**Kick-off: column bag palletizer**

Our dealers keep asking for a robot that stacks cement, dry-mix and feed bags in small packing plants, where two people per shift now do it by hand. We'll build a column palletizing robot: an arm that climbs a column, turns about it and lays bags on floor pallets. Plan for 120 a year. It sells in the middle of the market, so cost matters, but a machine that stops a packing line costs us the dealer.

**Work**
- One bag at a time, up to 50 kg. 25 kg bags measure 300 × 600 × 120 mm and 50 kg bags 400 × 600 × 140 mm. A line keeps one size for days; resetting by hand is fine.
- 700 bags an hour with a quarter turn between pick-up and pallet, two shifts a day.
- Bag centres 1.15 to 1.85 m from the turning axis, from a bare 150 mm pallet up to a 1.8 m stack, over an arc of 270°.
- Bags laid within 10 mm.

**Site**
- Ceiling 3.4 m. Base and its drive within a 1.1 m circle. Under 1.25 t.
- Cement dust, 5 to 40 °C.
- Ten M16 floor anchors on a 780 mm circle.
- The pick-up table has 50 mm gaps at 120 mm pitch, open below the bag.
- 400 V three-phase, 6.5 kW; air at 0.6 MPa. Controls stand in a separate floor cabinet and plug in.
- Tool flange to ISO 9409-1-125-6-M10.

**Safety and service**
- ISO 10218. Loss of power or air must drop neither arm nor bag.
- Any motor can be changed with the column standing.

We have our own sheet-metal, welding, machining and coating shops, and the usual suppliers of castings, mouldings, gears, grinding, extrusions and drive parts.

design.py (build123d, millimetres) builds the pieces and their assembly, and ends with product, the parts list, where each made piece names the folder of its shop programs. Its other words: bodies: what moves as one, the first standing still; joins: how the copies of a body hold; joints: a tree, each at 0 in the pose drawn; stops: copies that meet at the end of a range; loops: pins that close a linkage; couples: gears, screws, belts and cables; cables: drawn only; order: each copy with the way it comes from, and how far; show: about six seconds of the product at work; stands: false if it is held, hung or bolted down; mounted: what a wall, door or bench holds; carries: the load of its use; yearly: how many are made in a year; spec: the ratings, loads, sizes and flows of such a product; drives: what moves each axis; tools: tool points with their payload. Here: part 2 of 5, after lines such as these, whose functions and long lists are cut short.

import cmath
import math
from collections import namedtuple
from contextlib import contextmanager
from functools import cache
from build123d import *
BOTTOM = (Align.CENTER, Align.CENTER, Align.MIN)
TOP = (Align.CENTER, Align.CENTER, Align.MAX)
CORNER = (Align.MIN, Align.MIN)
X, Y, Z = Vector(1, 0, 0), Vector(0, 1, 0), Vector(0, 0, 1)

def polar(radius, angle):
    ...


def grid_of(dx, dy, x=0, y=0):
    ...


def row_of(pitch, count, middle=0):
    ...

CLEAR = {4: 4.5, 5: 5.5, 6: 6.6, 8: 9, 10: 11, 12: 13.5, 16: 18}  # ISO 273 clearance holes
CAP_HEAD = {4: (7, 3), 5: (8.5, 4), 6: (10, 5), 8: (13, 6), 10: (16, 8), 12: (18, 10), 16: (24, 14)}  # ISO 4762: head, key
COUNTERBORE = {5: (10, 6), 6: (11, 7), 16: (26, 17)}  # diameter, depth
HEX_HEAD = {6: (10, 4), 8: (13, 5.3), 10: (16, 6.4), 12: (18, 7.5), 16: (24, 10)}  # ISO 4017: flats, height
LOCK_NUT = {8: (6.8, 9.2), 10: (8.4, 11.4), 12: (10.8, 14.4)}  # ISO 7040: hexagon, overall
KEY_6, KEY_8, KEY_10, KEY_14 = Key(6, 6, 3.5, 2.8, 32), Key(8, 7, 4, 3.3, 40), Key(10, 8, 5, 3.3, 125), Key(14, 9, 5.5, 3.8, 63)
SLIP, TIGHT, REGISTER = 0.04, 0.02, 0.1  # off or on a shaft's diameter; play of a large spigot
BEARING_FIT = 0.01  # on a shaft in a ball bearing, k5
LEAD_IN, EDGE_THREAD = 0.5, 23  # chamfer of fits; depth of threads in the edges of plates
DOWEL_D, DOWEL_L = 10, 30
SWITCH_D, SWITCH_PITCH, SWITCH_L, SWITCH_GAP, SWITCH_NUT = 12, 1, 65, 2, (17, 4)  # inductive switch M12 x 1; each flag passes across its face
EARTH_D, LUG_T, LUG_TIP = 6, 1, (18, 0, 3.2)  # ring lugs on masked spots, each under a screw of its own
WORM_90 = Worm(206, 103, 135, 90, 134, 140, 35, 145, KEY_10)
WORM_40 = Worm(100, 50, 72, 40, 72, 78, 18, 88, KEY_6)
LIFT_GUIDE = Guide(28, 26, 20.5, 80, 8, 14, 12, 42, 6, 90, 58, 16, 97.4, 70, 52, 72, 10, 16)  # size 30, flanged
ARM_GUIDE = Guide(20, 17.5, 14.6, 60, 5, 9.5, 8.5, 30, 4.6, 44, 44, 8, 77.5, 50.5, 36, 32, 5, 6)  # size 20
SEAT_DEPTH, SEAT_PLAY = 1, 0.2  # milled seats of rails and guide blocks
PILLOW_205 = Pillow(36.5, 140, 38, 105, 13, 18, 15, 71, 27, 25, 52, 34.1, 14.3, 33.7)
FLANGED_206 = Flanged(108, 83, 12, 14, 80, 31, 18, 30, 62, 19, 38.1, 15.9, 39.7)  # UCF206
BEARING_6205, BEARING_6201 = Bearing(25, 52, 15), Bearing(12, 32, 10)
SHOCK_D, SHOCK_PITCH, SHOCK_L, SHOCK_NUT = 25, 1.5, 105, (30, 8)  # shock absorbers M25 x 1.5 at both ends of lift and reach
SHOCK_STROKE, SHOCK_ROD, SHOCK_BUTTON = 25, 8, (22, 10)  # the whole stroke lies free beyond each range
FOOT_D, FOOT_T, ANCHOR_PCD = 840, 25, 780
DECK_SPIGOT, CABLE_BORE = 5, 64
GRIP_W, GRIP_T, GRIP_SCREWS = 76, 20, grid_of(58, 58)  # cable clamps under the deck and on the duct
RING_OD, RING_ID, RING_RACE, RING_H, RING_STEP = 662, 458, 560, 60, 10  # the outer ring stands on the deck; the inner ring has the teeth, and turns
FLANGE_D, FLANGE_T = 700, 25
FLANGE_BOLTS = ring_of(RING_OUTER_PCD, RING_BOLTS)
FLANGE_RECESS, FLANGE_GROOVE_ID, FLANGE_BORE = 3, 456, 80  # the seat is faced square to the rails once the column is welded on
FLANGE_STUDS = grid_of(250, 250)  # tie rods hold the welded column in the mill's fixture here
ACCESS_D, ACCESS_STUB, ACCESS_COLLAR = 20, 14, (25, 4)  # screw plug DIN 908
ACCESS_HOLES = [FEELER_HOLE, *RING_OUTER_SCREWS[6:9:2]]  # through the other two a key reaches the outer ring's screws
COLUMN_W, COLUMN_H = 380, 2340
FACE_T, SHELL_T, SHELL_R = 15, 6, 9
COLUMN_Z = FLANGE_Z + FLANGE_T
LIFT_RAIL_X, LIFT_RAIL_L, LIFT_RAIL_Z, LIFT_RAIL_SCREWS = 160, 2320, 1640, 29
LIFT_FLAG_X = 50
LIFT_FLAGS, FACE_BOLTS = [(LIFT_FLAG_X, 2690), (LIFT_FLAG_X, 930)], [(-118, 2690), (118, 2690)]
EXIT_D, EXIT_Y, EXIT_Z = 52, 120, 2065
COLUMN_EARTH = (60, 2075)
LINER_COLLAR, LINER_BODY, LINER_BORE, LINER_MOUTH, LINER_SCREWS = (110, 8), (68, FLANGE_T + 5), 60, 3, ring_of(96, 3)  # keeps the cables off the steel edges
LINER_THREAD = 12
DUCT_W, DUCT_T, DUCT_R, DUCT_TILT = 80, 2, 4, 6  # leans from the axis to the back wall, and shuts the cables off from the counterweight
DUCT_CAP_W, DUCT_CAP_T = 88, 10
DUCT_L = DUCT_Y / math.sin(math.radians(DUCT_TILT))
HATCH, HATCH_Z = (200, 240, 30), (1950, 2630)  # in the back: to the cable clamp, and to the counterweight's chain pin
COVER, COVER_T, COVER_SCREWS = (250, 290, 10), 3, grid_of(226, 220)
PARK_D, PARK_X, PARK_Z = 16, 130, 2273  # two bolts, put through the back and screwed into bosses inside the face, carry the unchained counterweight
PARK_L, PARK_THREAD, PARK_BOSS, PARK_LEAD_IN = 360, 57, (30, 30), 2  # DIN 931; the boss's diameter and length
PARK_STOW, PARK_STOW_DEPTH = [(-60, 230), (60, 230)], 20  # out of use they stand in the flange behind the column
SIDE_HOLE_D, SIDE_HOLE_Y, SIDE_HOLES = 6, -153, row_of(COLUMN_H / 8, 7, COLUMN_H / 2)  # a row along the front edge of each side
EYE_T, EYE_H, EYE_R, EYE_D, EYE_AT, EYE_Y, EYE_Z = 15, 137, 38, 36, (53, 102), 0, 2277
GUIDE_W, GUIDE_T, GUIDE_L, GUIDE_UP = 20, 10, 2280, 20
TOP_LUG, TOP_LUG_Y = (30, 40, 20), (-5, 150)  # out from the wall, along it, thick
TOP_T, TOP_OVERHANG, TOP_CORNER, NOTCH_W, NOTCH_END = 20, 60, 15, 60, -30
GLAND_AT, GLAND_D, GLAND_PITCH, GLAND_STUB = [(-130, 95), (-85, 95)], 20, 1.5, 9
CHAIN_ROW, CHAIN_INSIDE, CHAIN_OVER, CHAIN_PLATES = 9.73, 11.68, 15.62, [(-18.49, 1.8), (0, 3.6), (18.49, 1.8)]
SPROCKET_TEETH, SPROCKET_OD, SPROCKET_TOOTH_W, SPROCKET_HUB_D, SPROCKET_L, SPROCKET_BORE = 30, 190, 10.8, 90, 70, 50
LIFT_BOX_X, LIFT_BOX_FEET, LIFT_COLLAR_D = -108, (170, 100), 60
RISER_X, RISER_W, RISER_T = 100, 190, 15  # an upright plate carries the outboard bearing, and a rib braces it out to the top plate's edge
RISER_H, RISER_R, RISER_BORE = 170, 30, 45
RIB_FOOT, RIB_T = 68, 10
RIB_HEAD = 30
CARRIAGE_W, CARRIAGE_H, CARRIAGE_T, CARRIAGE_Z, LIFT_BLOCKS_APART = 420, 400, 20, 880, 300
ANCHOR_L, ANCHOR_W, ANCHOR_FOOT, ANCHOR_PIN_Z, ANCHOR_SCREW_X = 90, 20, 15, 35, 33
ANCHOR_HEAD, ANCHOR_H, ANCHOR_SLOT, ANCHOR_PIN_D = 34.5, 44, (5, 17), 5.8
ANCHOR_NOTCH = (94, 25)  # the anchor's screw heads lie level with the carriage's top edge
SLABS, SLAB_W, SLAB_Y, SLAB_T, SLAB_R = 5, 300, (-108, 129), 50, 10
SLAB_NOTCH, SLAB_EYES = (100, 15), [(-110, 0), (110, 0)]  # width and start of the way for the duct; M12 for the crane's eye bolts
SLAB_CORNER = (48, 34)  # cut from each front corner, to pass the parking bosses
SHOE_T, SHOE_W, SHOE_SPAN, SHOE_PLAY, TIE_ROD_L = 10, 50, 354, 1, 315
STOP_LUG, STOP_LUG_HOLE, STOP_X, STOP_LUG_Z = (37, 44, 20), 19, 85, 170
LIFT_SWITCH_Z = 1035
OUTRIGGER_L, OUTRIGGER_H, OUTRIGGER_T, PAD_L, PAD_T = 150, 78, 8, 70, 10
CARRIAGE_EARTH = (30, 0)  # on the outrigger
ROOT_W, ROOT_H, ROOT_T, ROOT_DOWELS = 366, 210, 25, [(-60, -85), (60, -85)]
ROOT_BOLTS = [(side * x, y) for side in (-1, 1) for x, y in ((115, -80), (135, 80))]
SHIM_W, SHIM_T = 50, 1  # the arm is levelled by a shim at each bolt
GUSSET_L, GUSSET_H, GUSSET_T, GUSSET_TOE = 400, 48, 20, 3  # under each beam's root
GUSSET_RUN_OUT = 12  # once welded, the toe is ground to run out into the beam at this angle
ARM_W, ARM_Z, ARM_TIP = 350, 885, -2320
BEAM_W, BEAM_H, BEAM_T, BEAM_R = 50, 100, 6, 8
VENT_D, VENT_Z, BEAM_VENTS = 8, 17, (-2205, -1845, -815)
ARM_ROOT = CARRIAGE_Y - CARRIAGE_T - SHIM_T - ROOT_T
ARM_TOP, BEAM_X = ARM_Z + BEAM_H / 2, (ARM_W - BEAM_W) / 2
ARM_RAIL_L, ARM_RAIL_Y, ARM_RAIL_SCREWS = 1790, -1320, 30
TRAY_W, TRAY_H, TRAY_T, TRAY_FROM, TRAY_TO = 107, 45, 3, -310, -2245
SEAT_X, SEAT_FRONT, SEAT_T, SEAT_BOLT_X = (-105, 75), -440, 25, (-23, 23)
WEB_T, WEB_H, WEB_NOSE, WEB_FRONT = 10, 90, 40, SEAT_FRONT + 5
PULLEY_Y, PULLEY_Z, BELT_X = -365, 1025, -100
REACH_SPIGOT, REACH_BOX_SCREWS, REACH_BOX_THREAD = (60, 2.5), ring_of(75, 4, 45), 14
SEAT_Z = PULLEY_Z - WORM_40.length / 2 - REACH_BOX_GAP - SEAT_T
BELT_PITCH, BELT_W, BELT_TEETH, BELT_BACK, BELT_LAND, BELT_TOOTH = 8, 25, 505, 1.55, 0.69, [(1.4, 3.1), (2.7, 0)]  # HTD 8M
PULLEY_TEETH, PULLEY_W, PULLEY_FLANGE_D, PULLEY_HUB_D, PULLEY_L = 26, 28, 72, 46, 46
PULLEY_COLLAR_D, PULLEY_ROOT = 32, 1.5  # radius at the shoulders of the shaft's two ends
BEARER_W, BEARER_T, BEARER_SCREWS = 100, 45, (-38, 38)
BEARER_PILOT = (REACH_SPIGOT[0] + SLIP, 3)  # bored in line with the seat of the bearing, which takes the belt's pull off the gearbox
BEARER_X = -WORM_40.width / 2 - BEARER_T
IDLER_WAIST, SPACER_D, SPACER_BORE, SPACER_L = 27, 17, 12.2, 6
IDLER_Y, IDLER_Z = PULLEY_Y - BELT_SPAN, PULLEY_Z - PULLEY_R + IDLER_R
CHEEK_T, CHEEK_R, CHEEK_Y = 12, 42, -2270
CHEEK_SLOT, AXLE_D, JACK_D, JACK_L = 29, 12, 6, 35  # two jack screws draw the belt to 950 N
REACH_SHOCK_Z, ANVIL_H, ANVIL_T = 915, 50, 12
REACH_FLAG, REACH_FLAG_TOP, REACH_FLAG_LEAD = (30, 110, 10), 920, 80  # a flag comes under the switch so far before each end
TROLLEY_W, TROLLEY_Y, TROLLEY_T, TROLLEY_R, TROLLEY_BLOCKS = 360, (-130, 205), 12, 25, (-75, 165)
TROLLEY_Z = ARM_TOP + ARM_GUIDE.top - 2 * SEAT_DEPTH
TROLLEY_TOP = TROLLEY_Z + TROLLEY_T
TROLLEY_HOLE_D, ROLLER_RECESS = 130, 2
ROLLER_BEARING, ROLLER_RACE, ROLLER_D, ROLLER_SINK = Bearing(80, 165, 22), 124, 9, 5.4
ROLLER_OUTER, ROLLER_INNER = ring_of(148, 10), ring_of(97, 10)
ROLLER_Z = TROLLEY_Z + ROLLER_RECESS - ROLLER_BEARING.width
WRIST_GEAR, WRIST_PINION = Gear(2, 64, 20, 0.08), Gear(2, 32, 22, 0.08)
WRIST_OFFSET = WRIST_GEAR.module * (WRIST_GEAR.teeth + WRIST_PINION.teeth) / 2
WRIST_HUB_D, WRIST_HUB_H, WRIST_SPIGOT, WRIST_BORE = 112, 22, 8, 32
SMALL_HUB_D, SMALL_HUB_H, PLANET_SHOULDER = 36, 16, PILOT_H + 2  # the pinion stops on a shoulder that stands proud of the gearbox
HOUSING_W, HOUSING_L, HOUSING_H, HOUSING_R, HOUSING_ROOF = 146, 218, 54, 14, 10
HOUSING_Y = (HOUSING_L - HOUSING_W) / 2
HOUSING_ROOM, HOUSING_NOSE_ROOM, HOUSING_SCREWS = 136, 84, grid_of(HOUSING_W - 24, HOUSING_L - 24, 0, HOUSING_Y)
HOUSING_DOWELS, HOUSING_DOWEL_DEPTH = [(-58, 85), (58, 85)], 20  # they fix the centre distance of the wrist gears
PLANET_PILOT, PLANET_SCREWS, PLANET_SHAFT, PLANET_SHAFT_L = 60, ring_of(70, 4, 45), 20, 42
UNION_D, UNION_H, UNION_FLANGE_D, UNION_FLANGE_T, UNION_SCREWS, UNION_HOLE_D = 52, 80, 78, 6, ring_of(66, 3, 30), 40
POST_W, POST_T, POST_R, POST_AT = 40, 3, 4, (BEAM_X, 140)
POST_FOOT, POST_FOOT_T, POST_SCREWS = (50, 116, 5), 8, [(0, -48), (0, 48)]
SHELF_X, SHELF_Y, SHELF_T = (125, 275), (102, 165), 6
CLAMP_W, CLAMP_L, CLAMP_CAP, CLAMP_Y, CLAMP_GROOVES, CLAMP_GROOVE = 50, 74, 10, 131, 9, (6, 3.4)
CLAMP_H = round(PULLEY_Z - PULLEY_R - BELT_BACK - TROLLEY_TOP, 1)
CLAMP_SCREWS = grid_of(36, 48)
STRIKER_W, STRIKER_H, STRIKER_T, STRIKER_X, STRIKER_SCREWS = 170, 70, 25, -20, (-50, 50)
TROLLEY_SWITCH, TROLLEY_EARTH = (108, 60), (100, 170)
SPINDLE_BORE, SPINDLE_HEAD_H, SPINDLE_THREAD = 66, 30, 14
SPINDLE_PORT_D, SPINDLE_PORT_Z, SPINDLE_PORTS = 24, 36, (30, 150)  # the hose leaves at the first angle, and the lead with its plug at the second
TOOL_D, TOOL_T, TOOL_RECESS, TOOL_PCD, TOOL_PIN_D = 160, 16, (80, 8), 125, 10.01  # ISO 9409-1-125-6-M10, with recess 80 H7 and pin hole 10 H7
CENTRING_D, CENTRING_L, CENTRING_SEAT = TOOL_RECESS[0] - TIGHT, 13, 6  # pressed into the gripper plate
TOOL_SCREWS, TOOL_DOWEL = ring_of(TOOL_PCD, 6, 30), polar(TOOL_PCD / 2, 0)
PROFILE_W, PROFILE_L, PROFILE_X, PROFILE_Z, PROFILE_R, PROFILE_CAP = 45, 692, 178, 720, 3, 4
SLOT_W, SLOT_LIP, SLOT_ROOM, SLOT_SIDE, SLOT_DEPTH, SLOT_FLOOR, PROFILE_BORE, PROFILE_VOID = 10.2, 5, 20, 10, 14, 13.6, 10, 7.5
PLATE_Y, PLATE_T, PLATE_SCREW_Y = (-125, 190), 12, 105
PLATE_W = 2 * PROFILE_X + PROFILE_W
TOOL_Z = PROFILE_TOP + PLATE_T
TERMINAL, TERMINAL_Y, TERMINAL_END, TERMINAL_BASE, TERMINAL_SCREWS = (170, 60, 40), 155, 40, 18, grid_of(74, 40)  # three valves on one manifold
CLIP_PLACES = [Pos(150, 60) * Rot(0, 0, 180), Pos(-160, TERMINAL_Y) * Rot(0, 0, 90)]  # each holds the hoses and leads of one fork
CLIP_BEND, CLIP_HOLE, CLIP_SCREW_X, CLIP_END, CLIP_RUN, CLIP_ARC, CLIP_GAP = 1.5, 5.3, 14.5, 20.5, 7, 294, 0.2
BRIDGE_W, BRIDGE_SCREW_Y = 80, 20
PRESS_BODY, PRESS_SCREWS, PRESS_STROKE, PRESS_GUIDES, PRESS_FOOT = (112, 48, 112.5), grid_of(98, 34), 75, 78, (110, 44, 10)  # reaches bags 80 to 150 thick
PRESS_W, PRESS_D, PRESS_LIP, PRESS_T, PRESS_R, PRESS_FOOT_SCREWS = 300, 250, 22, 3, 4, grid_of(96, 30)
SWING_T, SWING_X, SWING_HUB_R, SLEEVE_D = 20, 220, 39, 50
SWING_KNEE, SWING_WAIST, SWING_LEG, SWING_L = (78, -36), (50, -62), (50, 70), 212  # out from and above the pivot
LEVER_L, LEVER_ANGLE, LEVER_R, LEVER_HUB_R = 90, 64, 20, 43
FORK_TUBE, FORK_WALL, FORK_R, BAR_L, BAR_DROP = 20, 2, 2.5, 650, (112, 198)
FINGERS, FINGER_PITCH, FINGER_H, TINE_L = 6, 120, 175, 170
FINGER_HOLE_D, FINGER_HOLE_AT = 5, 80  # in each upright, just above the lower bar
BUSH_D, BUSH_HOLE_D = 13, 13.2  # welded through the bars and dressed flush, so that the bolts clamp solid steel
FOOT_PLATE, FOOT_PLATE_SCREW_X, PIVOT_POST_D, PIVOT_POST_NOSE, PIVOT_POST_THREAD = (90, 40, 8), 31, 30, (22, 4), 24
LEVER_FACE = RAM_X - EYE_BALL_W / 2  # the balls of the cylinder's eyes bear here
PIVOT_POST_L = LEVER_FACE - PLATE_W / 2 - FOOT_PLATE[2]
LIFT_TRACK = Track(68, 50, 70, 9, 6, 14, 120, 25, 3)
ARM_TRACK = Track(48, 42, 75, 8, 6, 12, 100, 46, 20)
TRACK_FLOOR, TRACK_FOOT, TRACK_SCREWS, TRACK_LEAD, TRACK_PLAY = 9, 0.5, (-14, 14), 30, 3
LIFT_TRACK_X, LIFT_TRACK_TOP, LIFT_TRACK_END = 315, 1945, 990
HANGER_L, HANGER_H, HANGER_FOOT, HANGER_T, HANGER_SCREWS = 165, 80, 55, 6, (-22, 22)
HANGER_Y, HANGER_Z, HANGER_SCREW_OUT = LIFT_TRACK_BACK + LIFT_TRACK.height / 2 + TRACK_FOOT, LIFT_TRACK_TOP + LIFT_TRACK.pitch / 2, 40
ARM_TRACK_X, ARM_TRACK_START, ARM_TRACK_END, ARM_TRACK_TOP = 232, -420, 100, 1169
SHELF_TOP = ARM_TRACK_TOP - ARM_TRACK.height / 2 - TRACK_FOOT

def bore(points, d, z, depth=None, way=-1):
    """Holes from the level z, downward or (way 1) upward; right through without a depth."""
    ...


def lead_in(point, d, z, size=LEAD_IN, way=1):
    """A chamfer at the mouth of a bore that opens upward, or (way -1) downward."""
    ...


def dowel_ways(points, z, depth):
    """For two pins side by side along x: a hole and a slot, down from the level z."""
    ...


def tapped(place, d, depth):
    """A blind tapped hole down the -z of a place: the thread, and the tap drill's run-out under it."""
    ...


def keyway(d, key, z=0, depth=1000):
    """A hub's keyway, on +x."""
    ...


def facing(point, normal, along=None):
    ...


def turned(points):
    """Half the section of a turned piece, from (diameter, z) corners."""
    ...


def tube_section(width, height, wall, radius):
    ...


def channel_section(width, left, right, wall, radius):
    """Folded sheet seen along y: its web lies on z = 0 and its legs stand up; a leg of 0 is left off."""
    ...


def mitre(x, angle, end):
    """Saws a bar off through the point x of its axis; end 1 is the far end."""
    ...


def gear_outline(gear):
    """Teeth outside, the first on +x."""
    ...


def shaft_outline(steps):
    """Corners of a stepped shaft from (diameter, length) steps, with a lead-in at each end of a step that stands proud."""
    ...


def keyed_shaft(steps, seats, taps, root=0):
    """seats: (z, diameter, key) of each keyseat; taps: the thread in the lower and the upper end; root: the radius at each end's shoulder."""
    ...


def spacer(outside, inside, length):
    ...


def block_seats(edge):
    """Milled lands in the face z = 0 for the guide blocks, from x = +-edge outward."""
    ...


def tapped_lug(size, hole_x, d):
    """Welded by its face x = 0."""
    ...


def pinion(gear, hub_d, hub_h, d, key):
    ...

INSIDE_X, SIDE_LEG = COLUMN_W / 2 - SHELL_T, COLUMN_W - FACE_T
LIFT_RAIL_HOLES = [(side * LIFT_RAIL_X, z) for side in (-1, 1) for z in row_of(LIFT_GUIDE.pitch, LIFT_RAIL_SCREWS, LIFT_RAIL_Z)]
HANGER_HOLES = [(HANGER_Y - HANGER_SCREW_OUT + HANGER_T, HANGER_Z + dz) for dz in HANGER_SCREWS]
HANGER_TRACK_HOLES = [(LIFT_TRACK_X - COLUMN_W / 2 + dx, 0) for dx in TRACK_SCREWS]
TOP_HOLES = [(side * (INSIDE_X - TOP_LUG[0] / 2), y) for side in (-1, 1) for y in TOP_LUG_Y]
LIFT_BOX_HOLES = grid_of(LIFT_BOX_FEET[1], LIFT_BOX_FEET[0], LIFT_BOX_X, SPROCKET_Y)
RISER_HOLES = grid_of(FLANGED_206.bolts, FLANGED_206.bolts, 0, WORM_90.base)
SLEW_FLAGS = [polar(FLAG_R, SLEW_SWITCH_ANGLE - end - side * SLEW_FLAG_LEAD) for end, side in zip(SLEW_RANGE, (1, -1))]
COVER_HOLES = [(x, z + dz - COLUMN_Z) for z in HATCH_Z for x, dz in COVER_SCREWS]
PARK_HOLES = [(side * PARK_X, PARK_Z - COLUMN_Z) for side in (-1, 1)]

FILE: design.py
def make_column_flange():
    with BuildPart() as flange:
        Cylinder(FLANGE_D / 2, FLANGE_T, align=BOTTOM)
        with BuildSketch():  # register for the turntable
            Circle(RING_OD / 2 + REGISTER)
            Circle(FLANGE_GROOVE_ID / 2, mode=Mode.SUBTRACT)
        extrude(amount=FLANGE_RECESS, mode=Mode.SUBTRACT)
        bore([(0, 0)], FLANGE_BORE, FLANGE_T)
        bore(FLANGE_BOLTS, CLEAR[16], FLANGE_T)
        bore(FLANGE_STUDS, CLEAR[10], FLANGE_T)
        for x, y in LINER_SCREWS:
            tapped(facing((x, y, 0), -Z), 5, LINER_THREAD)
        bore(ACCESS_HOLES, ACCESS_D, FLANGE_T)
        bore(PARK_STOW, PARK_D, FLANGE_T)
        bore(SLEW_FLAGS, 8, FLANGE_T)
    return flange.part


def make_column_face():
    with BuildPart() as face:
        Box(COLUMN_W, COLUMN_H, FACE_T, align=(Align.CENTER, Align.MIN, Align.MIN))
        with Locations(*[(side * LIFT_RAIL_X, COLUMN_H / 2, FACE_T) for side in (-1, 1)]):
            Box(LIFT_GUIDE.width + SEAT_PLAY, COLUMN_H, SEAT_DEPTH, align=TOP, mode=Mode.SUBTRACT)
        bore([(x, z - COLUMN_Z) for x, z in LIFT_RAIL_HOLES + LIFT_FLAGS + FACE_BOLTS], 8, FACE_T)
    return face.part


def make_parking_boss():
    with BuildPart() as boss:
        add(spacer(PARK_BOSS[0], PARK_D, PARK_BOSS[1]))
        lead_in((0, 0), PARK_D, PARK_BOSS[1], PARK_LEAD_IN)
    return boss.part


def column_side(side):
    """One side and half the back; the two meet in a seam down the back."""
    with BuildPart() as shell:
        extrude(channel_section(COLUMN_W, SIDE_LEG, SIDE_LEG, SHELL_T, SHELL_R), COLUMN_H, dir=Y)
        with BuildSketch():
            with Locations(*[(0, z - COLUMN_Z) for z in HATCH_Z]):
                RectangleRounded(*HATCH)
        extrude(amount=SHELL_T, mode=Mode.SUBTRACT)
        bore(COVER_HOLES, 6, SHELL_T)
        bore(PARK_HOLES, CLEAR[PARK_D], SHELL_T)
        with Locations(*[facing((0, z, COLUMN_W / 2 - SIDE_HOLE_Y), X) for z in SIDE_HOLES]):
            Cylinder(SIDE_HOLE_D / 2, COLUMN_W, mode=Mode.SUBTRACT)
        split(bisect_by=Plane.YZ, keep=Keep.TOP if side > 0 else Keep.BOTTOM)
    return shell.part


def make_far_side():
    return column_side(-1)


def make_near_side():
    with BuildPart() as shell:
        add(column_side(1))
        for d, (y, z) in [(EXIT_D, (EXIT_Y, EXIT_Z)), (EARTH_D, COLUMN_EARTH), *[(6, hole) for hole in HANGER_HOLES]]:
            with Locations(facing((COLUMN_W / 2, z - COLUMN_Z, COLUMN_W / 2 - y), X)):
                Cylinder(d / 2, SHELL_T, align=TOP, mode=Mode.SUBTRACT)
    return shell.part


def tangent_point(point, centre, radius, side):
    """Where a line from the point touches the circle."""
    dx, dy = point[0] - centre[0], point[1] - centre[1]
    x, y = polar(radius, math.degrees(math.atan2(dy, dx) + side * math.acos(radius / math.hypot(dx, dy))))
    return centre[0] + x, centre[1] + y


def make_lifting_eye():
    with BuildPart() as eye:
        with BuildSketch():
            Polygon((0, 0), tangent_point((0, 0), EYE_AT, EYE_R, 1), tangent_point((0, EYE_H), EYE_AT, EYE_R, -1), (0, EYE_H), align=None)
            with Locations(EYE_AT):
                Circle(EYE_R)
        extrude(amount=EYE_T)
        bore([EYE_AT], EYE_D, EYE_T)
    return eye.part


def make_weight_guide():
    with BuildPart() as guide:
        Box(GUIDE_W, GUIDE_T, GUIDE_L, align=BOTTOM)
    return guide.part


def make_cable_duct():
    with BuildPart() as duct:
        extrude(Pos(-DUCT_W, 0) * tube_section(DUCT_W, DUCT_W, DUCT_T, DUCT_R), DUCT_L + 2 * DUCT_W, dir=X)
        mitre(0, -DUCT_TILT, -1)
        mitre(DUCT_L, -DUCT_TILT, 1)
    return duct.part


def make_duct_cap():
    with BuildPart() as cap:
        Box(DUCT_CAP_W, DUCT_CAP_W, DUCT_CAP_T, align=BOTTOM)
        bore([(0, 0)], CABLE_BORE, DUCT_CAP_T)
        bore(GRIP_SCREWS, 6, DUCT_CAP_T)
    return cap.part


def make_hatch_cover():
    with BuildPart() as cover:
        with BuildSketch():
            RectangleRounded(*COVER)
        extrude(amount=COVER_T)
        bore(COVER_SCREWS, CLEAR[6], COVER_T)
    return cover.part


LINER_STEPS, LINER_L = [LINER_COLLAR, LINER_BODY], LINER_COLLAR[1] + LINER_BODY[1]
LINER_INSIDE = [(LINER_BORE + 2 * LINER_MOUTH, 0), (LINER_BORE, LINER_MOUTH), (LINER_BORE, LINER_L - LINER_MOUTH), (LINER_BORE + 2 * LINER_MOUTH, LINER_L)]


def make_cable_liner():
    with BuildPart() as liner:
        revolve(turned(shaft_outline(LINER_STEPS) + LINER_INSIDE[::-1]), Axis.Z)
        bore(LINER_SCREWS, CLEAR[5], LINER_COLLAR[1])
    return liner.part


def make_top_lug():
    return tapped_lug(TOP_LUG, TOP_LUG[0] / 2, 10)


def make_top_plate():
    front = -COLUMN_W / 2 - TOP_OVERHANG
    with BuildPart() as plate:
        with BuildSketch() as outline:
            with Locations((0, -TOP_OVERHANG / 2)):
                RectangleRounded(COLUMN_W, COLUMN_W + TOP_OVERHANG, TOP_CORNER)
            with Locations((0, front)):
                RectangleRounded(NOTCH_W, 2 * (NOTCH_END - front), TOP_CORNER / 2, mode=Mode.SUBTRACT)
            fillet(outline.vertices().group_by(Axis.Y)[0].filter_by_position(Axis.X, -NOTCH_W, NOTCH_W), TOP_CORNER)
        extrude(amount=TOP_T)
        bore(TOP_HOLES + LIFT_BOX_HOLES, CLEAR[10], TOP_T)
        bore(GLAND_AT, GLAND_D, TOP_T)
    return plate.part


def make_bearing_riser():
    """x points to the back, and y up from the top plate."""
    with BuildPart() as riser:
        with BuildSketch() as outline:
            Rectangle(RISER_W, RISER_H, align=(Align.CENTER, Align.MIN))
            fillet(outline.vertices().group_by(Axis.Y)[-1].sort_by(Axis.X)[-1], RISER_R)
        extrude(amount=RISER_T)
        bore([(0, WORM_90.base)], RISER_BORE, RISER_T)
        bore(RISER_HOLES, 10, RISER_T)
    return riser.part


def make_riser_rib():
    with BuildPart() as rib:
        with BuildSketch():
            Polygon((0, 0), (RIB_FOOT, 0), (RIB_HEAD, RISER_H), (0, RISER_H), align=None)
        extrude(amount=RIB_T)
    return rib.part


SPROCKET_FACE = -CHAIN_ROW - SPROCKET_TOOTH_W / 2
LIFT_SHAFT_X = LIFT_BOX_X - WORM_90.hollow / 2 + 1
LIFT_SHAFT = [(WORM_90.bore - SLIP, WORM_90.hollow - 1), (LIFT_COLLAR_D, SPROCKET_FACE - LIFT_BOX_X - WORM_90.hollow / 2), (SPROCKET_BORE - SLIP, SPROCKET_L + 40),
              (FLANGED_206.bore - SLIP, 65)]
LIFT_SHAFT_TAPS = (16, 0)
LIFT_KEYS = [(WORM_90.hollow / 2 - 1, WORM_90.bore, KEY_10), (SPROCKET_FACE - LIFT_SHAFT_X + SPROCKET_L / 2, SPROCKET_BORE, KEY_14)]


def make_sprocket_shaft():
    return keyed_shaft(LIFT_SHAFT, LIFT_KEYS, LIFT_SHAFT_TAPS)


def make_track_hanger():
    """An angle: its long leg lies on z = 0, and its foot stands up at x = 0."""
    with BuildPart() as hanger:
        extrude(Pos(HANGER_L, 0) * channel_section(2 * HANGER_L, HANGER_FOOT, 0, HANGER_T, SHELL_R), HANGER_H / 2, both=True)
        split(bisect_by=Plane.YZ.offset(HANGER_L), keep=Keep.BOTTOM)
        bore(HANGER_TRACK_HOLES, CLEAR[6], HANGER_T)
        with Locations(*[facing((HANGER_T, y, HANGER_SCREW_OUT), X) for y in HANGER_SCREWS]):
            Cylinder(CLEAR[6] / 2, HANGER_T, align=TOP, mode=Mode.SUBTRACT)
    return hanger.part


# ================================================================ counterweight and carriage
ANCHOR_HOLES_X = [(-ANCHOR_SCREW_X, 0), (ANCHOR_SCREW_X, 0)]
LIFT_BLOCKS = grid_of(2 * LIFT_RAIL_X, LIFT_BLOCKS_APART)
LIFT_BLOCK_HOLES = [hole for x, y in LIFT_BLOCKS for hole in grid_of(LIFT_GUIDE.across, LIFT_GUIDE.along, x, y)]
ROOT_HOLES = [(x, y + ARM_Z - CARRIAGE_Z) for x, y in ROOT_BOLTS]
CARRIAGE_SEAT_X, ANCHOR_SEAT_Y = LIFT_RAIL_X - LIFT_GUIDE.block / 2 - SEAT_PLAY, CARRIAGE_H / 2 - ANCHOR_NOTCH[1]
DOWEL_HOLES = [(x, y + ARM_Z - CARRIAGE_Z) for x, y in ROOT_DOWELS]
OUTRIGGER_Z = CARRIAGE_Z + (CARRIAGE_H - OUTRIGGER_H) / 2
OUTRIGGER_HOLES = [(LIFT_TRACK_X - CARRIAGE_W / 2 + dx, LIFT_TRACK_END + LIFT_TRACK.pitch / 2 - OUTRIGGER_Z) for dx in TRACK_SCREWS]


def slab_outline():
    """Open at the back for the cable duct, with its centre of gravity under the chain."""
    with BuildSketch() as outline:
        with Locations((0, sum(SLAB_Y) / 2)):
            Rectangle(SLAB_W, SLAB_Y[1] - SLAB_Y[0])
        with Locations((0, SLAB_NOTCH[1])):
            Rectangle(SLAB_NOTCH[0], SLAB_W, align=(Align.CENTER, Align.MIN), mode=Mode.SUBTRACT)
        with Locations(*[(x, SLAB_Y[0]) for x in row_of(SLAB_W, 2)]):
            Rectangle(2 * SLAB_CORNER[0], 2 * SLAB_CORNER[1], mode=Mode.SUBTRACT)
        fillet(outline.vertices(), SLAB_R)
    return outline.sketch


def make_weight_slab():
    with BuildPart() as slab:
        extrude(slab_outline(), SLAB_T)
        bore(ANCHOR_HOLES_X, CLEAR[10], SLAB_T)
        for x, y in SLAB_EYES:
            tapped(Pos(x, y, SLAB_T), 12, EDGE_THREAD)
    return slab.part


def make_weight_shoe():
    with BuildPart() as shoe:
        with BuildSketch():
            add(slab_outline())
            RectangleRounded(SHOE_SPAN, SHOE_W, 5)
            with GridLocations(2 * INSIDE_X, 1, 2, 1):
                Rectangle(2 * (GUIDE_W + SHOE_PLAY), GUIDE_T + 2 * SHOE_PLAY, mode=Mode.SUBTRACT)
        extrude(amount=SHOE_T)
        bore(ANCHOR_HOLES_X, CLEAR[10], SHOE_T)
    return shoe.part


def make_chain_anchor():
    """Its two tongues take the place of an inner link of the 12B-2 chain."""
    with BuildPart() as anchor:
        Box(ANCHOR_L, ANCHOR_W, ANCHOR_FOOT, align=BOTTOM)
        Box(ANCHOR_HEAD, ANCHOR_W, ANCHOR_H, align=BOTTOM)
        with Locations((0, 0, ANCHOR_H)):
            Box(ANCHOR_SLOT[0], ANCHOR_W, ANCHOR_SLOT[1], align=TOP, mode=Mode.SUBTRACT)
        with Locations(facing((0, 0, ANCHOR_PIN_Z), X)):
            Cylinder(ANCHOR_PIN_D / 2, ANCHOR_L, mode=Mode.SUBTRACT)
        bore(ANCHOR_HOLES_X, CLEAR[10], ANCHOR_FOOT)
    return anchor.part


def make_carriage_plate():
    with BuildPart() as plate:
        Box(CARRIAGE_W, CARRIAGE_H, CARRIAGE_T, align=BOTTOM)
        with Locations((0, ANCHOR_SEAT_Y)):
            Box(*ANCHOR_NOTCH, CARRIAGE_T, align=(Align.CENTER, Align.MIN, Align.MIN), mode=Mode.SUBTRACT)
        block_seats(CARRIAGE_SEAT_X)
        bore(LIFT_BLOCK_HOLES, CLEAR[10], CARRIAGE_T)
        bore(ROOT_HOLES, 16, CARRIAGE_T)
        dowel_ways(DOWEL_HOLES, CARRIAGE_T, CARRIAGE_T)
        bore([(LIFT_FLAG_X, LIFT_SWITCH_Z - CARRIAGE_Z)], SWITCH_D, CARRIAGE_T)
        for x, _ in ANCHOR_HOLES_X:
            tapped(facing((x, ANCHOR_SEAT_Y, CARRIAGE_T / 2), Y), 10, EDGE_THREAD)
    return plate.part


def make_stop_lug():
    return tapped_lug(STOP_LUG, STOP_LUG_HOLE, SHOCK_D)


def make_outrigger():
    with BuildPart() as plate:
        Box(OUTRIGGER_L, OUTRIGGER_H, OUTRIGGER_T, align=(Align.MIN, Align.CENTER, Align.MIN))
        fillet(plate.edges().filter_by(Axis.Z).group_by(Axis.X)[-1], 5)
        bore(OUTRIGGER_HOLES, CLEAR[6], OUTRIGGER_T)
        bore([CARRIAGE_EARTH], EARTH_D, OUTRIGGER_T)
    return plate.part


def make_outrigger_pad():
    with BuildPart() as pad:
        with Locations((OUTRIGGER_L - PAD_L / 2, 0)):
            Box(PAD_L, OUTRIGGER_H, PAD_T, align=BOTTOM)
        fillet(pad.edges().filter_by(Axis.Z), 5)
        bore(OUTRIGGER_HOLES, CLEAR[6], PAD_T)
    return pad.part


# ================================================================ arm
BEAM_L = ARM_ROOT - ARM_TIP - BEAM_W / 2  # on its axis
ARM_RAIL_HOLES = row_of(ARM_GUIDE.pitch, ARM_RAIL_SCREWS, ARM_RAIL_Y)
RAIL_SEAT_L = ARM_RAIL_L + ARM_GUIDE.width + 4
TRAY_X = ARM_W / 2 + TRAY_W / 2
TRAY_HOLES = [(ARM_TRACK_X - TRAY_X + dx, ARM_TRACK_START + ARM_TRACK.pitch / 2 - TRAY_FROM) for dx in TRACK_SCREWS]

BEARER_HOLES = [(BEARER_X + BEARER_T / 2, PULLEY_Y + y) for y in BEARER_SCREWS]
BEARER_RISE, CHEEK_RISE = PULLEY_Z - SEAT_Z - SEAT_T, IDLER_Z - ARM_TOP


def make_root_plate():
    with BuildPart() as plate:
        Box(ROOT_W, ROOT_H, ROOT_T, align=BOTTOM)
        fillet(plate.edges().filter_by(Axis.Z), 5)
        bore(ROOT_BOLTS, CLEAR[16], ROOT_T)
        bore(ROOT_DOWELS, DOWEL_D - TIGHT, ROOT_T)
    return plate.part


def make_near_beam():
    with BuildPart() as beam:
        extrude(tube_section(BEAM_W, BEAM_H, BEAM_T, BEAM_R), BEAM_L + BEAM_W, dir=X)
        mitre(BEAM_L, 45, 1)
        with BuildSketch(Plane.XY.offset(BEAM_H / 2)):
            with Locations((ARM_ROOT - ARM_RAIL_Y, 0)):
                SlotOverall(RAIL_SEAT_L, ARM_GUIDE.width + SEAT_PLAY)
        extrude(amount=-SEAT_DEPTH, mode=Mode.SUBTRACT)
        bore([(ARM_ROOT - y, 0) for y in ARM_RAIL_HOLES], ARM_GUIDE.screw, BEAM_H / 2, BEAM_T)
        with Locations(*[facing((ARM_ROOT - y, 0, VENT_Z), Y) for y in BEAM_VENTS]):
            Cylinder(VENT_D / 2, BEAM_W, align=BOTTOM, mode=Mode.SUBTRACT)
    return beam.part


def make_far_beam():
    with BuildPart() as beam:
        add(mirror(make_near_beam(), Plane.XZ, mode=Mode.PRIVATE))
    return beam.part


def make_crosspiece():
    with BuildPart() as piece:
        extrude(tube_section(BEAM_W, BEAM_H, BEAM_T, BEAM_R), ARM_W, both=True)
        mitre(BEAM_X, -45, 1)
        mitre(-BEAM_X, 45, -1)
        with Locations(facing((0, 0, VENT_Z), -Y)):
            Cylinder(VENT_D / 2, BEAM_W, align=BOTTOM, mode=Mode.SUBTRACT)
    return piece.part


GUSSET_OUTLINE = [(0, 0), (GUSSET_L, 0), (GUSSET_L, GUSSET_TOE), (0, GUSSET_H)]


def make_root_gusset():
    """Upside down, standing on the edge that is welded to the beam."""
    with BuildPart() as gusset:
        with BuildSketch(Plane.XZ):
            Polygon(*GUSSET_OUTLINE, align=None)
        extrude(amount=GUSSET_T)
        split(bisect_by=Plane(Pos(GUSSET_L, 0) * Rot(0, GUSSET_RUN_OUT, 0)), keep=Keep.BOTTOM)
    return gusset.part


def make_reach_flag():
    with BuildPart() as flag:
        Box(*REACH_FLAG, align=TOP)
    return flag.part


ANVIL_L = SEAT_X[1] - SEAT_X[0] - 2 * WEB_T


def make_anvil():
    with BuildPart() as anvil:
        Box(ANVIL_L, ANVIL_T, ANVIL_H, align=TOP)
    return anvil.part


def make_tray():
    with BuildPart() as tray:
        extrude(channel_section(TRAY_W, TRAY_H, TRAY_H, TRAY_T, TRAY_T), TRAY_FROM - TRAY_TO, dir=-Y)
        bore(TRAY_HOLES, CLEAR[6], TRAY_T)
    return tray.part


def make_gearbox_seat():
    with BuildPart() as seat:
        with BuildSketch():
            with Locations((SEAT_X[0], SEAT_FRONT)):
                Rectangle(SEAT_X[1] - SEAT_X[0], ARM_ROOT - SEAT_FRONT, align=CORNER)
        extrude(amount=SEAT_T)
        bore(BEARER_HOLES, CLEAR[10], SEAT_T)
        for x in SEAT_BOLT_X:
            tapped(facing((x, SEAT_FRONT, SEAT_T / 2), -Y), 8, EDGE_THREAD)
    return seat.part


def make_seat_web():
    out = ARM_ROOT - WEB_FRONT
    with BuildPart() as web:
        with BuildSketch():
            Polygon((0, 0), (-out, 0), (-out, -WEB_NOSE), (0, -WEB_H), align=None)
        extrude(amount=WEB_T)
    return web.part


def make_pulley_bearer():
    """About the shaft, with the gearbox on top and its foot toward -y; the bearing is free to slide in its seat."""
    with BuildPart() as bearer:
        with Locations((0, -BEARER_RISE)):
            Box(BEARER_W, BEARER_RISE + BEARER_W / 2, BEARER_T, align=(Align.CENTER, Align.MIN, Align.MIN))
        bore([(0, 0)], BEARING_6205.outside, BEARER_T)
        bore([(0, 0)], BEARER_PILOT[0], BEARER_T, BEARER_PILOT[1])
        lead_in((0, 0), BEARER_PILOT[0], BEARER_T)
        lead_in((0, 0), BEARING_6205.outside, BEARER_T - BEARER_PILOT[1])
        bore(REACH_BOX_SCREWS, CLEAR[6], BEARER_T)
        bore(REACH_BOX_SCREWS, COUNTERBORE[6][0], 0, COUNTERBORE[6][1], way=1)
        for x in BEARER_SCREWS:
            tapped(facing((x, -BEARER_RISE, BEARER_T / 2), -Y), 10, EDGE_THREAD)
    return bearer.part


def make_idler_cheek():
    with BuildPart() as cheek:
        with BuildSketch():
            Rectangle(2 * CHEEK_R, CHEEK_RISE, align=(Align.CENTER, Align.MIN))
            with Locations((0, CHEEK_RISE)):
                Circle(CHEEK_R)
                SlotOverall(CHEEK_SLOT, CLEAR[AXLE_D], mode=Mode.SUBTRACT)  # the belt is tightened here
        extrude(amount=CHEEK_T)
        with Locations(facing((CHEEK_R, CHEEK_RISE, CHEEK_T / 2), X)):
            Cylinder(JACK_D / 2, CHEEK_R, align=TOP, mode=Mode.SUBTRACT)
    return cheek.part


def make_idler_spacer():
    return spacer(SPACER_D, SPACER_BORE, SPACER_L)


PULLEY_FACE = BELT_X + PULLEY_W / 2 + 2  # its flange, toward the gearbox
PULLEY_SHAFT_X, PULLEY_COLLAR_X = PULLEY_FACE - PULLEY_L + 1, BEARER_X + BEARING_6205.width
PULLEY_SHAFT = [(WORM_40.bore - SLIP, PULLEY_L - 1), (BEARING_6205.bore + BEARING_FIT, PULLEY_COLLAR_X - PULLEY_FACE), (PULLEY_COLLAR_D, -WORM_40.hollow / 2 - PULLEY_COLLAR_X),
                (WORM_40.bore - SLIP, WORM_40.hollow - 1)]
PULLEY_SHAFT_TAPS = (8, 8)
PULLEY_KEYS = [(z, WORM_40.bore, KEY_6) for z in (PULLEY_L / 2, -PULLEY_SHAFT_X)]


def make_pulley_shaft():
    return keyed_shaft(PULLEY_SHAFT, PULLEY_KEYS, PULLEY_SHAFT_TAPS, PULLEY_ROOT)


# ================================================================ trolley and wrist
ARM_BLOCKS = [(side * BEAM_X, y) for side in (-1, 1) for y in TROLLEY_BLOCKS]
ARM_BLOCK_HOLES = [hole for x, y in ARM_BLOCKS for hole in grid_of(ARM_GUIDE.across, ARM_GUIDE.along, x, y)]
CLAMP_HOLES = [(BELT_X + x, CLAMP_Y + y) for x, y in CLAMP_SCREWS]
STRIKER_Y = (TROLLEY_Y[0] + STRIKER_T / 2, TROLLEY_Y[1] - STRIKER_T / 2)
STRIKER_HOLES = [(STRIKER_X + x, y) for y in STRIKER_Y for x in STRIKER_SCREWS]
STRIKER_SHOCK = (0, REACH_SHOCK_Z - TROLLEY_Z)
TROLLEY_SEAT_X = BEAM_X - ARM_GUIDE.block / 2 - SEAT_PLAY
OPEN_BLOCK_HOLES, SUNK_BLOCK_HOLES = ARM_BLOCK_HOLES[:-4], ARM_BLOCK_HOLES[-4:]  # the last four lie under the post's foot
POST_HOLES = [(POST_AT[0] + x, POST_AT[1] + y) for x, y in POST_SCREWS]
SHELF_HOLES = [(ARM_TRACK_X + dx, ARM_TRACK_END + ARM_TRACK.pitch / 2) for dx in TRACK_SCREWS]
PLANET_HOLES = [(x, WRIST_OFFSET + y) for x, y in PLANET_SCREWS]
POST_H = SHELF_TOP - SHELF_T - POST_FOOT_T - TROLLEY_TOP
SPINDLE_L = ROLLER_Z - TOOL_Z


def make_trolley_plate():
    with BuildPart() as plate:
        with BuildSketch():
            with Locations((0, sum(TROLLEY_Y) / 2)):
                RectangleRounded(TROLLEY_W, TROLLEY_Y[1] - TROLLEY_Y[0], TROLLEY_R)
        extrude(amount=TROLLEY_T)
        bore([(0, 0)], TROLLEY_HOLE_D, TROLLEY_T)
        bore([(0, 0)], ROLLER_BEARING.outside + REGISTER, 0, ROLLER_RECESS, way=1)
        block_seats(TROLLEY_SEAT_X)
        bore(ARM_BLOCK_HOLES, CLEAR[5], TROLLEY_T)
        bore(SUNK_BLOCK_HOLES, COUNTERBORE[5][0], TROLLEY_T, COUNTERBORE[5][1])
        bore(POST_HOLES, 8, TROLLEY_T)
        bore(HOUSING_DOWELS, DOWEL_D - TIGHT, TROLLEY_T)
        bore(ROLLER_OUTER, 5, TROLLEY_T)
        bore(HOUSING_SCREWS + CLAMP_HOLES, 6, TROLLEY_T)
        bore(STRIKER_HOLES, CLEAR[10], TROLLEY_T)
        bore([TROLLEY_SWITCH], SWITCH_D, TROLLEY_T)
        bore([TROLLEY_EARTH], EARTH_D, TROLLEY_T)
    return plate.part


def make_post_foot():
    with BuildPart() as foot:
        with BuildSketch():
            RectangleRounded(*POST_FOOT)
        extrude(amount=POST_FOOT_T)
        bore(POST_SCREWS, CLEAR[8], POST_FOOT_T)
    return foot.part


def make_post():
    with BuildPart() as post:
        extrude(tube_section(POST_W, POST_W, POST_T, POST_R), POST_H, dir=X)
    return post.part


def make_shelf():
    with BuildPart() as shelf:
        with BuildSketch():
            with Locations((sum(SHELF_X) / 2, sum(SHELF_Y) / 2)):
                RectangleRounded(SHELF_X[1] - SHELF_X[0], SHELF_Y[1] - SHELF_Y[0], 5)
        extrude(amount=SHELF_T)
        bore(SHELF_HOLES, CLEAR[6], SHELF_T)
    return shelf.part


def make_striker():
    """Hangs under the trolley by its edge y = 0, and carries a shock absorber."""
    with BuildPart() as striker:
        Box(STRIKER_W, STRIKER_H, STRIKER_T, align=(Align.CENTER, Align.MAX, Align.MIN))
        bore([STRIKER_SHOCK], SHOCK_D, STRIKER_T)
        for x in STRIKER_SCREWS:
            tapped(facing((x, 0, STRIKER_T / 2), Y), 10, EDGE_THREAD)
    return striker.part


def make_clamp_block():
    with BuildPart() as block:
        Box(CLAMP_W, CLAMP_L, CLAMP_H, align=BOTTOM)
        bore(CLAMP_SCREWS, CLEAR[6], CLAMP_H)
    return block.part


def make_clamp_cap():
    with BuildPart() as cap:
        Box(CLAMP_W, CLAMP_L, CLAMP_CAP, align=BOTTOM)
        with GridLocations(1, BELT_PITCH, 1, CLAMP_GROOVES):  # for the teeth of an 8M belt
            Box(CLAMP_W, *CLAMP_GROOVE, align=BOTTOM, mode=Mode.SUBTRACT)
        bore(CLAMP_SCREWS, CLEAR[6], CLAMP_CAP)
    return cap.part


def make_wrist_housing():
    with BuildPart() as housing:
        with BuildSketch():
            with Locations((0, HOUSING_Y)):
                RectangleRounded(HOUSING_W, HOUSING_L, HOUSING_R)
        extrude(amount=HOUSING_H)
        bore([(0, 0)], HOUSING_ROOM, 0, HOUSING_H - HOUSING_ROOF, way=1)
        bore([(0, WRIST_OFFSET)], HOUSING_NOSE_ROOM, 0, HOUSING_H - HOUSING_ROOF, way=1)
        bore([(0, 0)], UNION_HOLE_D, HOUSING_H)
        bore([(0, WRIST_OFFSET)], PLANET_PILOT + SLIP, HOUSING_H)
        lead_in((0, WRIST_OFFSET), PLANET_PILOT + SLIP, HOUSING_H)
        bore(HOUSING_SCREWS + PLANET_HOLES, CLEAR[6], HOUSING_H)
        bore(UNION_SCREWS, 5, HOUSING_H)
        bore(HOUSING_DOWELS, DOWEL_D + TIGHT, 0, HOUSING_DOWEL_DEPTH, way=1)
        bore(HOUSING_DOWELS, DOWEL_D - 0.2, 0, HOUSING_DOWEL_DEPTH + 2, way=1)
    return housing.part


def make_wrist_gear():
    top = WRIST_HUB_H + WRIST_GEAR.width
    with BuildPart() as gear:
        Cylinder(WRIST_HUB_D / 2, WRIST_HUB_H, align=BOTTOM)
        Cylinder((ROLLER_BEARING.bore - SLIP) / 2, WRIST_SPIGOT, align=TOP)
        chamfer(gear.edges().sort_by(Axis.Z)[0], LEAD_IN)
        extrude(Pos(0, 0, WRIST_HUB_H) * gear_outline(WRIST_GEAR), WRIST_GEAR.width, dir=Z)
        bore([(0, 0)], WRIST_BORE, top)
        keyway(WRIST_BORE, KEY_8, -WRIST_SPIGOT)
        bore(ROLLER_INNER, CLEAR[5], top)
        bore(ROLLER_INNER, COUNTERBORE[5][0], top, COUNTERBORE[5][1])
    return gear.part


def make_wrist_pinion():
    return pinion(WRIST_PINION, SMALL_HUB_D, SMALL_HUB_H, PLANET_SHAFT, KEY_6)


SPINDLE_OUTLINE = shaft_outline([(TOOL_D, TOOL_T), (WRIST_HUB_D, SPINDLE_L - TOOL_T), (ROLLER_BEARING.bore - SLIP, WRIST_SPIGOT)])
SPINDLE_INSIDE = [(TOOL_RECESS[0] + 2 * LEAD_IN, 0), (TOOL_RECESS[0], LEAD_IN), TOOL_RECESS, (SPINDLE_BORE, TOOL_RECESS[1]), (SPINDLE_BORE, SPINDLE_L - SPINDLE_HEAD_H),
                  (WRIST_BORE, SPINDLE_L - SPINDLE_HEAD_H), (WRIST_BORE, SPINDLE_L + WRIST_SPIGOT)]


def make_spindle():
    with BuildPart() as spindle:
        revolve(turned(SPINDLE_OUTLINE + SPINDLE_INSIDE[::-1]), Axis.Z)
        bore(TOOL_SCREWS, 10, TOOL_T)
        bore([TOOL_DOWEL], TOOL_PIN_D, TOOL_T)
        for x, y in ROLLER_INNER:
            tapped(Pos(x, y, SPINDLE_L), 5, SPINDLE_THREAD)
        with Locations(*[facing((0, 0, SPINDLE_PORT_Z), polar(1, angle)) for angle in SPINDLE_PORTS]):
            Cylinder(SPINDLE_PORT_D / 2, WRIST_HUB_D, align=BOTTOM, mode=Mode.SUBTRACT)
    return spindle.part


# ================================================================ gripper
PLATE_HOLES = grid_of(2 * PROFILE_X, 2 * PLATE_SCREW_Y)
BRIDGE_HOLES = grid_of(2 * PROFILE_X, 2 * BRIDGE_SCREW_Y)
TERMINAL_HOLES = [(x, TERMINAL_Y + y) for x, y in TERMINAL_SCREWS]
CLIP_HOLES = [tuple((place * Pos(CLIP_SCREW_X, 0)).position)[:2] for place in CLIP_PLACES]
FORK_SHAFT_L = SWING_X + SWING_T / 2 + LEVER_FACE
UPRIGHT_L, TINE_AXIS_L = FINGER_H - FORK_TUBE / 2, TINE_L - FORK_TUBE / 2


def profile_section():
    half = PROFILE_W / 2
    slot = [(half + 1, SLOT_W / 2), (half - SLOT_LIP, SLOT_W / 2), (half - SLOT_LIP, SLOT_ROOM / 2), (half - SLOT_SIDE, SLOT_ROOM / 2), (half - SLOT_DEPTH, SLOT_FLOOR / 2)]
    with BuildSketch() as section:
        RectangleRounded(PROFILE_W, PROFILE_W, PROFILE_R)
        Circle(PROFILE_BORE / 2, mode=Mode.SUBTRACT)
        with PolarLocations(0, 4):
            Polygon(*slot, *[(x, -y) for x, y in slot[::-1]], align=None, mode=Mode.SUBTRACT)
        with GridLocations(PROFILE_W - PROFILE_VOID - 5, PROFILE_W - PROFILE_VOID - 5, 2, 2):
            RectangleRounded(PROFILE_VOID, PROFILE_VOID, 1.5, mode=Mode.SUBTRACT)
    return section.sketch


def make_profile():
    with BuildPart() as profile:
        extrude(profile_section(), PROFILE_L / 2, both=True)
    return profile.part


def make_gripper_plate():
    with BuildPart() as plate:
        with BuildSketch():
            with Locations((0, sum(PLATE_Y) / 2)):
                RectangleRounded(PLATE_W, PLATE_Y[1] - PLATE_Y[0], 6)
        extrude(amount=PLATE_T)
        bore([(0, 0)], SPINDLE_BORE, PLATE_T)
        bore([(0, 0)], CENTRING_D - SLIP, PLATE_T, CENTRING_SEAT)
        lead_in((0, 0), CENTRING_D - SLIP, PLATE_T)
        bore(TOOL_SCREWS, CLEAR[10], PLATE_T)
        bore([TOOL_DOWEL], DOWEL_D - TIGHT, PLATE_T)
        bore(PLATE_HOLES, CLEAR[8], PLATE_T)
        bore(TERMINAL_HOLES + CLIP_HOLES, 5, PLATE_T)
    return plate.part


def make_centring_ring():
    with BuildPart() as ring:
        revolve(turned([(SPINDLE_BORE, 0), *shaft_outline([(CENTRING_D, CENTRING_L)]), (SPINDLE_BORE, CENTRING_L)]), Axis.Z)
    return ring.part


def make_bridge():
    with BuildPart() as bridge:
        with BuildSketch():
            RectangleRounded(PLATE_W, BRIDGE_W, 6)
        extrude(amount=PLATE_T)
        bore(BRIDGE_HOLES, CLEAR[8], PLATE_T)
        bore(PRESS_SCREWS, CLEAR[8], PLATE_T)
    return bridge.part


def make_press_plate():
    with BuildPart() as plate:
        extrude(channel_section(PRESS_D, PRESS_LIP, PRESS_LIP, PRESS_T, PRESS_R), PRESS_W / 2, both=True)
        bore([(y, x) for x, y in PRESS_FOOT_SCREWS], CLEAR[8], PRESS_T)
    return plate.part


def make_fork_shaft():
    return keyed_shaft([(PILLOW_205.bore - SLIP, FORK_SHAFT_L)], [], ())


def make_swing_arm():
    """About its pivot, with x outward from the gripper's middle."""
    inner, outer = SWING_LEG
    with BuildPart() as arm:
        with BuildSketch() as outline:
            Polygon(tangent_point(SWING_WAIST, (0, 0), SWING_HUB_R - 1, -1), SWING_WAIST, (inner, -SWING_L), (outer, -SWING_L), (outer, -BAR_DROP[0] - 20), (SWING_KNEE[0], -BAR_DROP[0] - 12),
                    SWING_KNEE, tangent_point(SWING_KNEE, (0, 0), SWING_HUB_R - 1, 1), align=None)
            fillet([v for v in outline.vertices() if (v.X, v.Y) in (SWING_KNEE, SWING_WAIST)], 25)
            Circle(SWING_HUB_R)
        extrude(amount=SWING_T)
        bore([(0, 0)], SLEEVE_D, SWING_T)
        with Locations(*[facing((inner, -drop, SWING_T / 2), X) for drop in BAR_DROP]):
            Cylinder(CLEAR[8] / 2, 2 * inner, align=BOTTOM, mode=Mode.SUBTRACT)
    return arm.part


def make_lever():
    slope = math.degrees(math.acos((LEVER_HUB_R - LEVER_R) / LEVER_L))
    hub, eye = Vector(*polar(LEVER_HUB_R, slope)), Vector(*polar(LEVER_R, slope)) + LEVER_L * X
    with BuildPart() as lever:
        with BuildSketch():
            with BuildLine():
                Line(hub, eye)
                TangentArc(eye, (LEVER_L + LEVER_R, 0), tangent=eye - hub)
                TangentArc(hub, (-LEVER_HUB_R, 0), tangent=hub - eye)
                mirror(about=Plane.XZ)
            make_face()
        extrude(amount=SWING_T)
        bore([(0, 0)], SLEEVE_D, SWING_T)
        bore([(LEVER_L, 0)], 16, SWING_T)
    return lever.part


def make_fork_bar():
    with BuildPart() as bar:
        extrude(tube_section(FORK_TUBE, FORK_TUBE, FORK_WALL, FORK_R), BAR_L / 2, both=True)
        with Locations(*[facing((side * SWING_X, 0, 0), Y) for side in (-1, 1)]):
            Cylinder(BUSH_HOLE_D / 2, FORK_TUBE, mode=Mode.SUBTRACT)
    return bar.part


def make_bar_bush():
    return spacer(BUSH_D, CLEAR[8], FORK_TUBE)


def make_upright():
    with BuildPart() as upright:
        extrude(tube_section(FORK_TUBE, FORK_TUBE, FORK_WALL, FORK_R), FINGER_H + 1, dir=X)
        mitre(UPRIGHT_L, 45, 1)
        with Locations(facing((FINGER_HOLE_AT, 0, 0), Y)):
            Cylinder(FINGER_HOLE_D / 2, FORK_TUBE, align=BOTTOM, mode=Mode.SUBTRACT)
    return upright.part


def make_tine():
    with BuildPart() as tine:
        extrude(Pos(-FORK_TUBE, 0) * tube_section(FORK_TUBE, FORK_TUBE, FORK_WALL, FORK_R), TINE_AXIS_L + FORK_TUBE, dir=X)
        mitre(0, -45, -1)
    return tine.part


def make_pivot_foot():
    with BuildPart() as foot:
        Box(*FOOT_PLATE, align=BOTTOM)
        fillet(foot.edges().filter_by(Axis.Z), 5)
        bore([(-FOOT_PLATE_SCREW_X, 0), (FOOT_PLATE_SCREW_X, 0)], CLEAR[8], FOOT_PLATE[2])
    return foot.part


def make_pivot_post():
    nose_d, nose_l = PIVOT_POST_NOSE
    with BuildPart() as post:
        revolve(turned([(0, 0), (PIVOT_POST_D, 0), (PIVOT_POST_D, PIVOT_POST_L - nose_l), (nose_d, PIVOT_POST_L), (0, PIVOT_POST_L)]), Axis.Z)
        tapped(Pos(0, 0, PIVOT_POST_L), 16, PIVOT_POST_THREAD)
    return post.part


# ================================================================ bought: fasteners
def hexagon(flats, height):
    """Across flats, on z = 0, its corners turned off."""
    with BuildPart() as head:
        with BuildSketch():
            RegularPolygon(flats / 2, 6, major_radius=False)
        extrude(amount=height)
        revolve(turned([(0, 0), (1.2 * flats, 0), (1.2 * flats, height - 0.06 * flats), (flats, height), (0, height)]), Axis.Z, mode=Mode.INTERSECT)
    return head.part


@cache
def cap_screw(d, length):
    head, key = CAP_HEAD[d]
    with BuildPart() as screw:
        revolve(turned([(0, -length), (d, -length), (d, 0), (head, 0), (head, 0.9 * d), (head - 0.2 * d, d), (0, d)]), Axis.Z)
        with BuildSketch(Plane.XY.offset(d)):
            RegularPolygon(key / 2, 6, major_radius=False)
        extrude(amount=-0.55 * d, mode=Mode.SUBTRACT)
    return screw.part


def button_screw(d, length):
    with BuildPart() as screw:
        with BuildSketch(Plane.XZ):
            with BuildLine():
                Polyline((0.35 * d, 0.55 * d), (0, 0.55 * d), (0, -length), (d / 2, -length), (d / 2, 0), (0.875 * d, 0), (0.875 * d, 0.08 * d))
                ThreePointArc((0.875 * d, 0.08 * d), (0.66 * d, 0.37 * d), (0.35 * d, 0.55 * d))
            make_face()
        revolve(axis=Axis.Z)
        with BuildSketch(Plane.XY.offset(0.55 * d)):
            RegularPolygon(CAP_HEAD[d][1] / 2 - 0.5, 6, major_radius=False)
        extrude(amount=-0.35 * d, mode=Mode.SUBTRACT)
    return screw.part


@cache
def hex_bolt(d, length):
    with BuildPart() as bolt:
        Cylinder(d / 2, length, align=TOP)
        add(hexagon(*HEX_HEAD[d]))
    return bolt.part


def lock_nut(d):
    with BuildPart() as nut:
        add(hexagon(HEX_HEAD[d][0], LOCK_NUT[d][0]))
        Cylinder(0.45 * HEX_HEAD[d][0], LOCK_NUT[d][1], align=BOTTOM)
        bore([(0, 0)], d, 0, way=1)
    return nut.part


def washer(size):
    return spacer(size[1], size[0], size[2])


def rod(d, length, align=BOTTOM):
    with BuildPart() as pin:
        Cylinder(d / 2, length, align=align)
        chamfer(pin.edges().filter_by(GeomType.CIRCLE), 0.1 * d)
    return pin.part


def parallel_key(key):
    """Lies along z, its underside on x = 0."""
    with BuildPart() as bar:
        with BuildSketch(Plane.YZ):
            SlotOverall(key.length, key.width, rotation=90)
        extrude(amount=key.height)
    return bar.part


def make_floor_anchor():
    # An M16 anchor with its washer and nut; the 125 mm of it that stand in the concrete are left off
    with BuildPart() as anchor:
        add(rod(16, FOOT_T + 32))
        with Locations((0, 0, FOOT_T)):
            Cylinder(15, 3, align=BOTTOM)
        add(Pos(0, 0, FOOT_T + 3) * hexagon(24, 15))
    return anchor.part


def make_slot_nut():
    half = [(4.85, 1.8), (4.85, 0), (7.5, 0), (7.5, -5), (5, -7.5)]
    with BuildPart() as nut:
        with BuildSketch(Plane.YZ.offset(-8)):
            Polygon(*half, *[(-y, z) for y, z in half[::-1]], align=None)
        extrude(amount=22, dir=X)
        with Locations((11.4, 0, -7)):
            Sphere(2)
        bore([(0, 0)], 8, 2)
    return nut.part


def make_profile_cap():
    with BuildPart() as cap:
        with BuildSketch():
            RectangleRounded(PROFILE_W, PROFILE_W, PROFILE_R)
        extrude(amount=PROFILE_CAP)
        Cylinder((PROFILE_BORE + TIGHT) / 2, 12, align=TOP)
    return cap.part


def buffer(size):
    with BuildPart() as stop:
        Cylinder(size.d / 2, size.height, align=BOTTOM)
        fillet(stop.edges().filter_by(GeomType.CIRCLE), size.d / 8)
        Cylinder(size.thread / 2, size.stud, align=TOP)
    return stop.part


def make_shock_absorber():
    """The rod leaves its body at z = 0."""
    with BuildPart() as body:
        Cylinder(SHOCK_D / 2, SHOCK_L, align=TOP)
        chamfer(body.edges().filter_by(GeomType.CIRCLE), 1)
        bore([(0, 0)], SHOCK_ROD + 0.1, 0, 2 * SHOCK_STROKE + 1)
    return body.part


def make_shock_rod():
    with BuildPart() as plunger:
        Cylinder(SHOCK_ROD / 2, 2 * SHOCK_STROKE)
        with Locations((0, 0, SHOCK_STROKE)):
            Cylinder(SHOCK_BUTTON[0] / 2, SHOCK_BUTTON[1], align=BOTTOM)
    return plunger.part


def thin_nut(d, flats, height):
    with BuildPart() as nut:
        add(hexagon(flats, height))
        bore([(0, 0)], d, 0, way=1)
    return nut.part


def make_shim():
    """Its slot opens toward -x."""
    with BuildPart() as shim:
        with BuildSketch():
            RectangleRounded(SHIM_W, SHIM_W, 3)
            with Locations((-SHIM_W / 2, 0)):
                SlotCenterToCenter(SHIM_W, CLEAR[16], mode=Mode.SUBTRACT)
        extrude(amount=SHIM_T)
    return shim.part
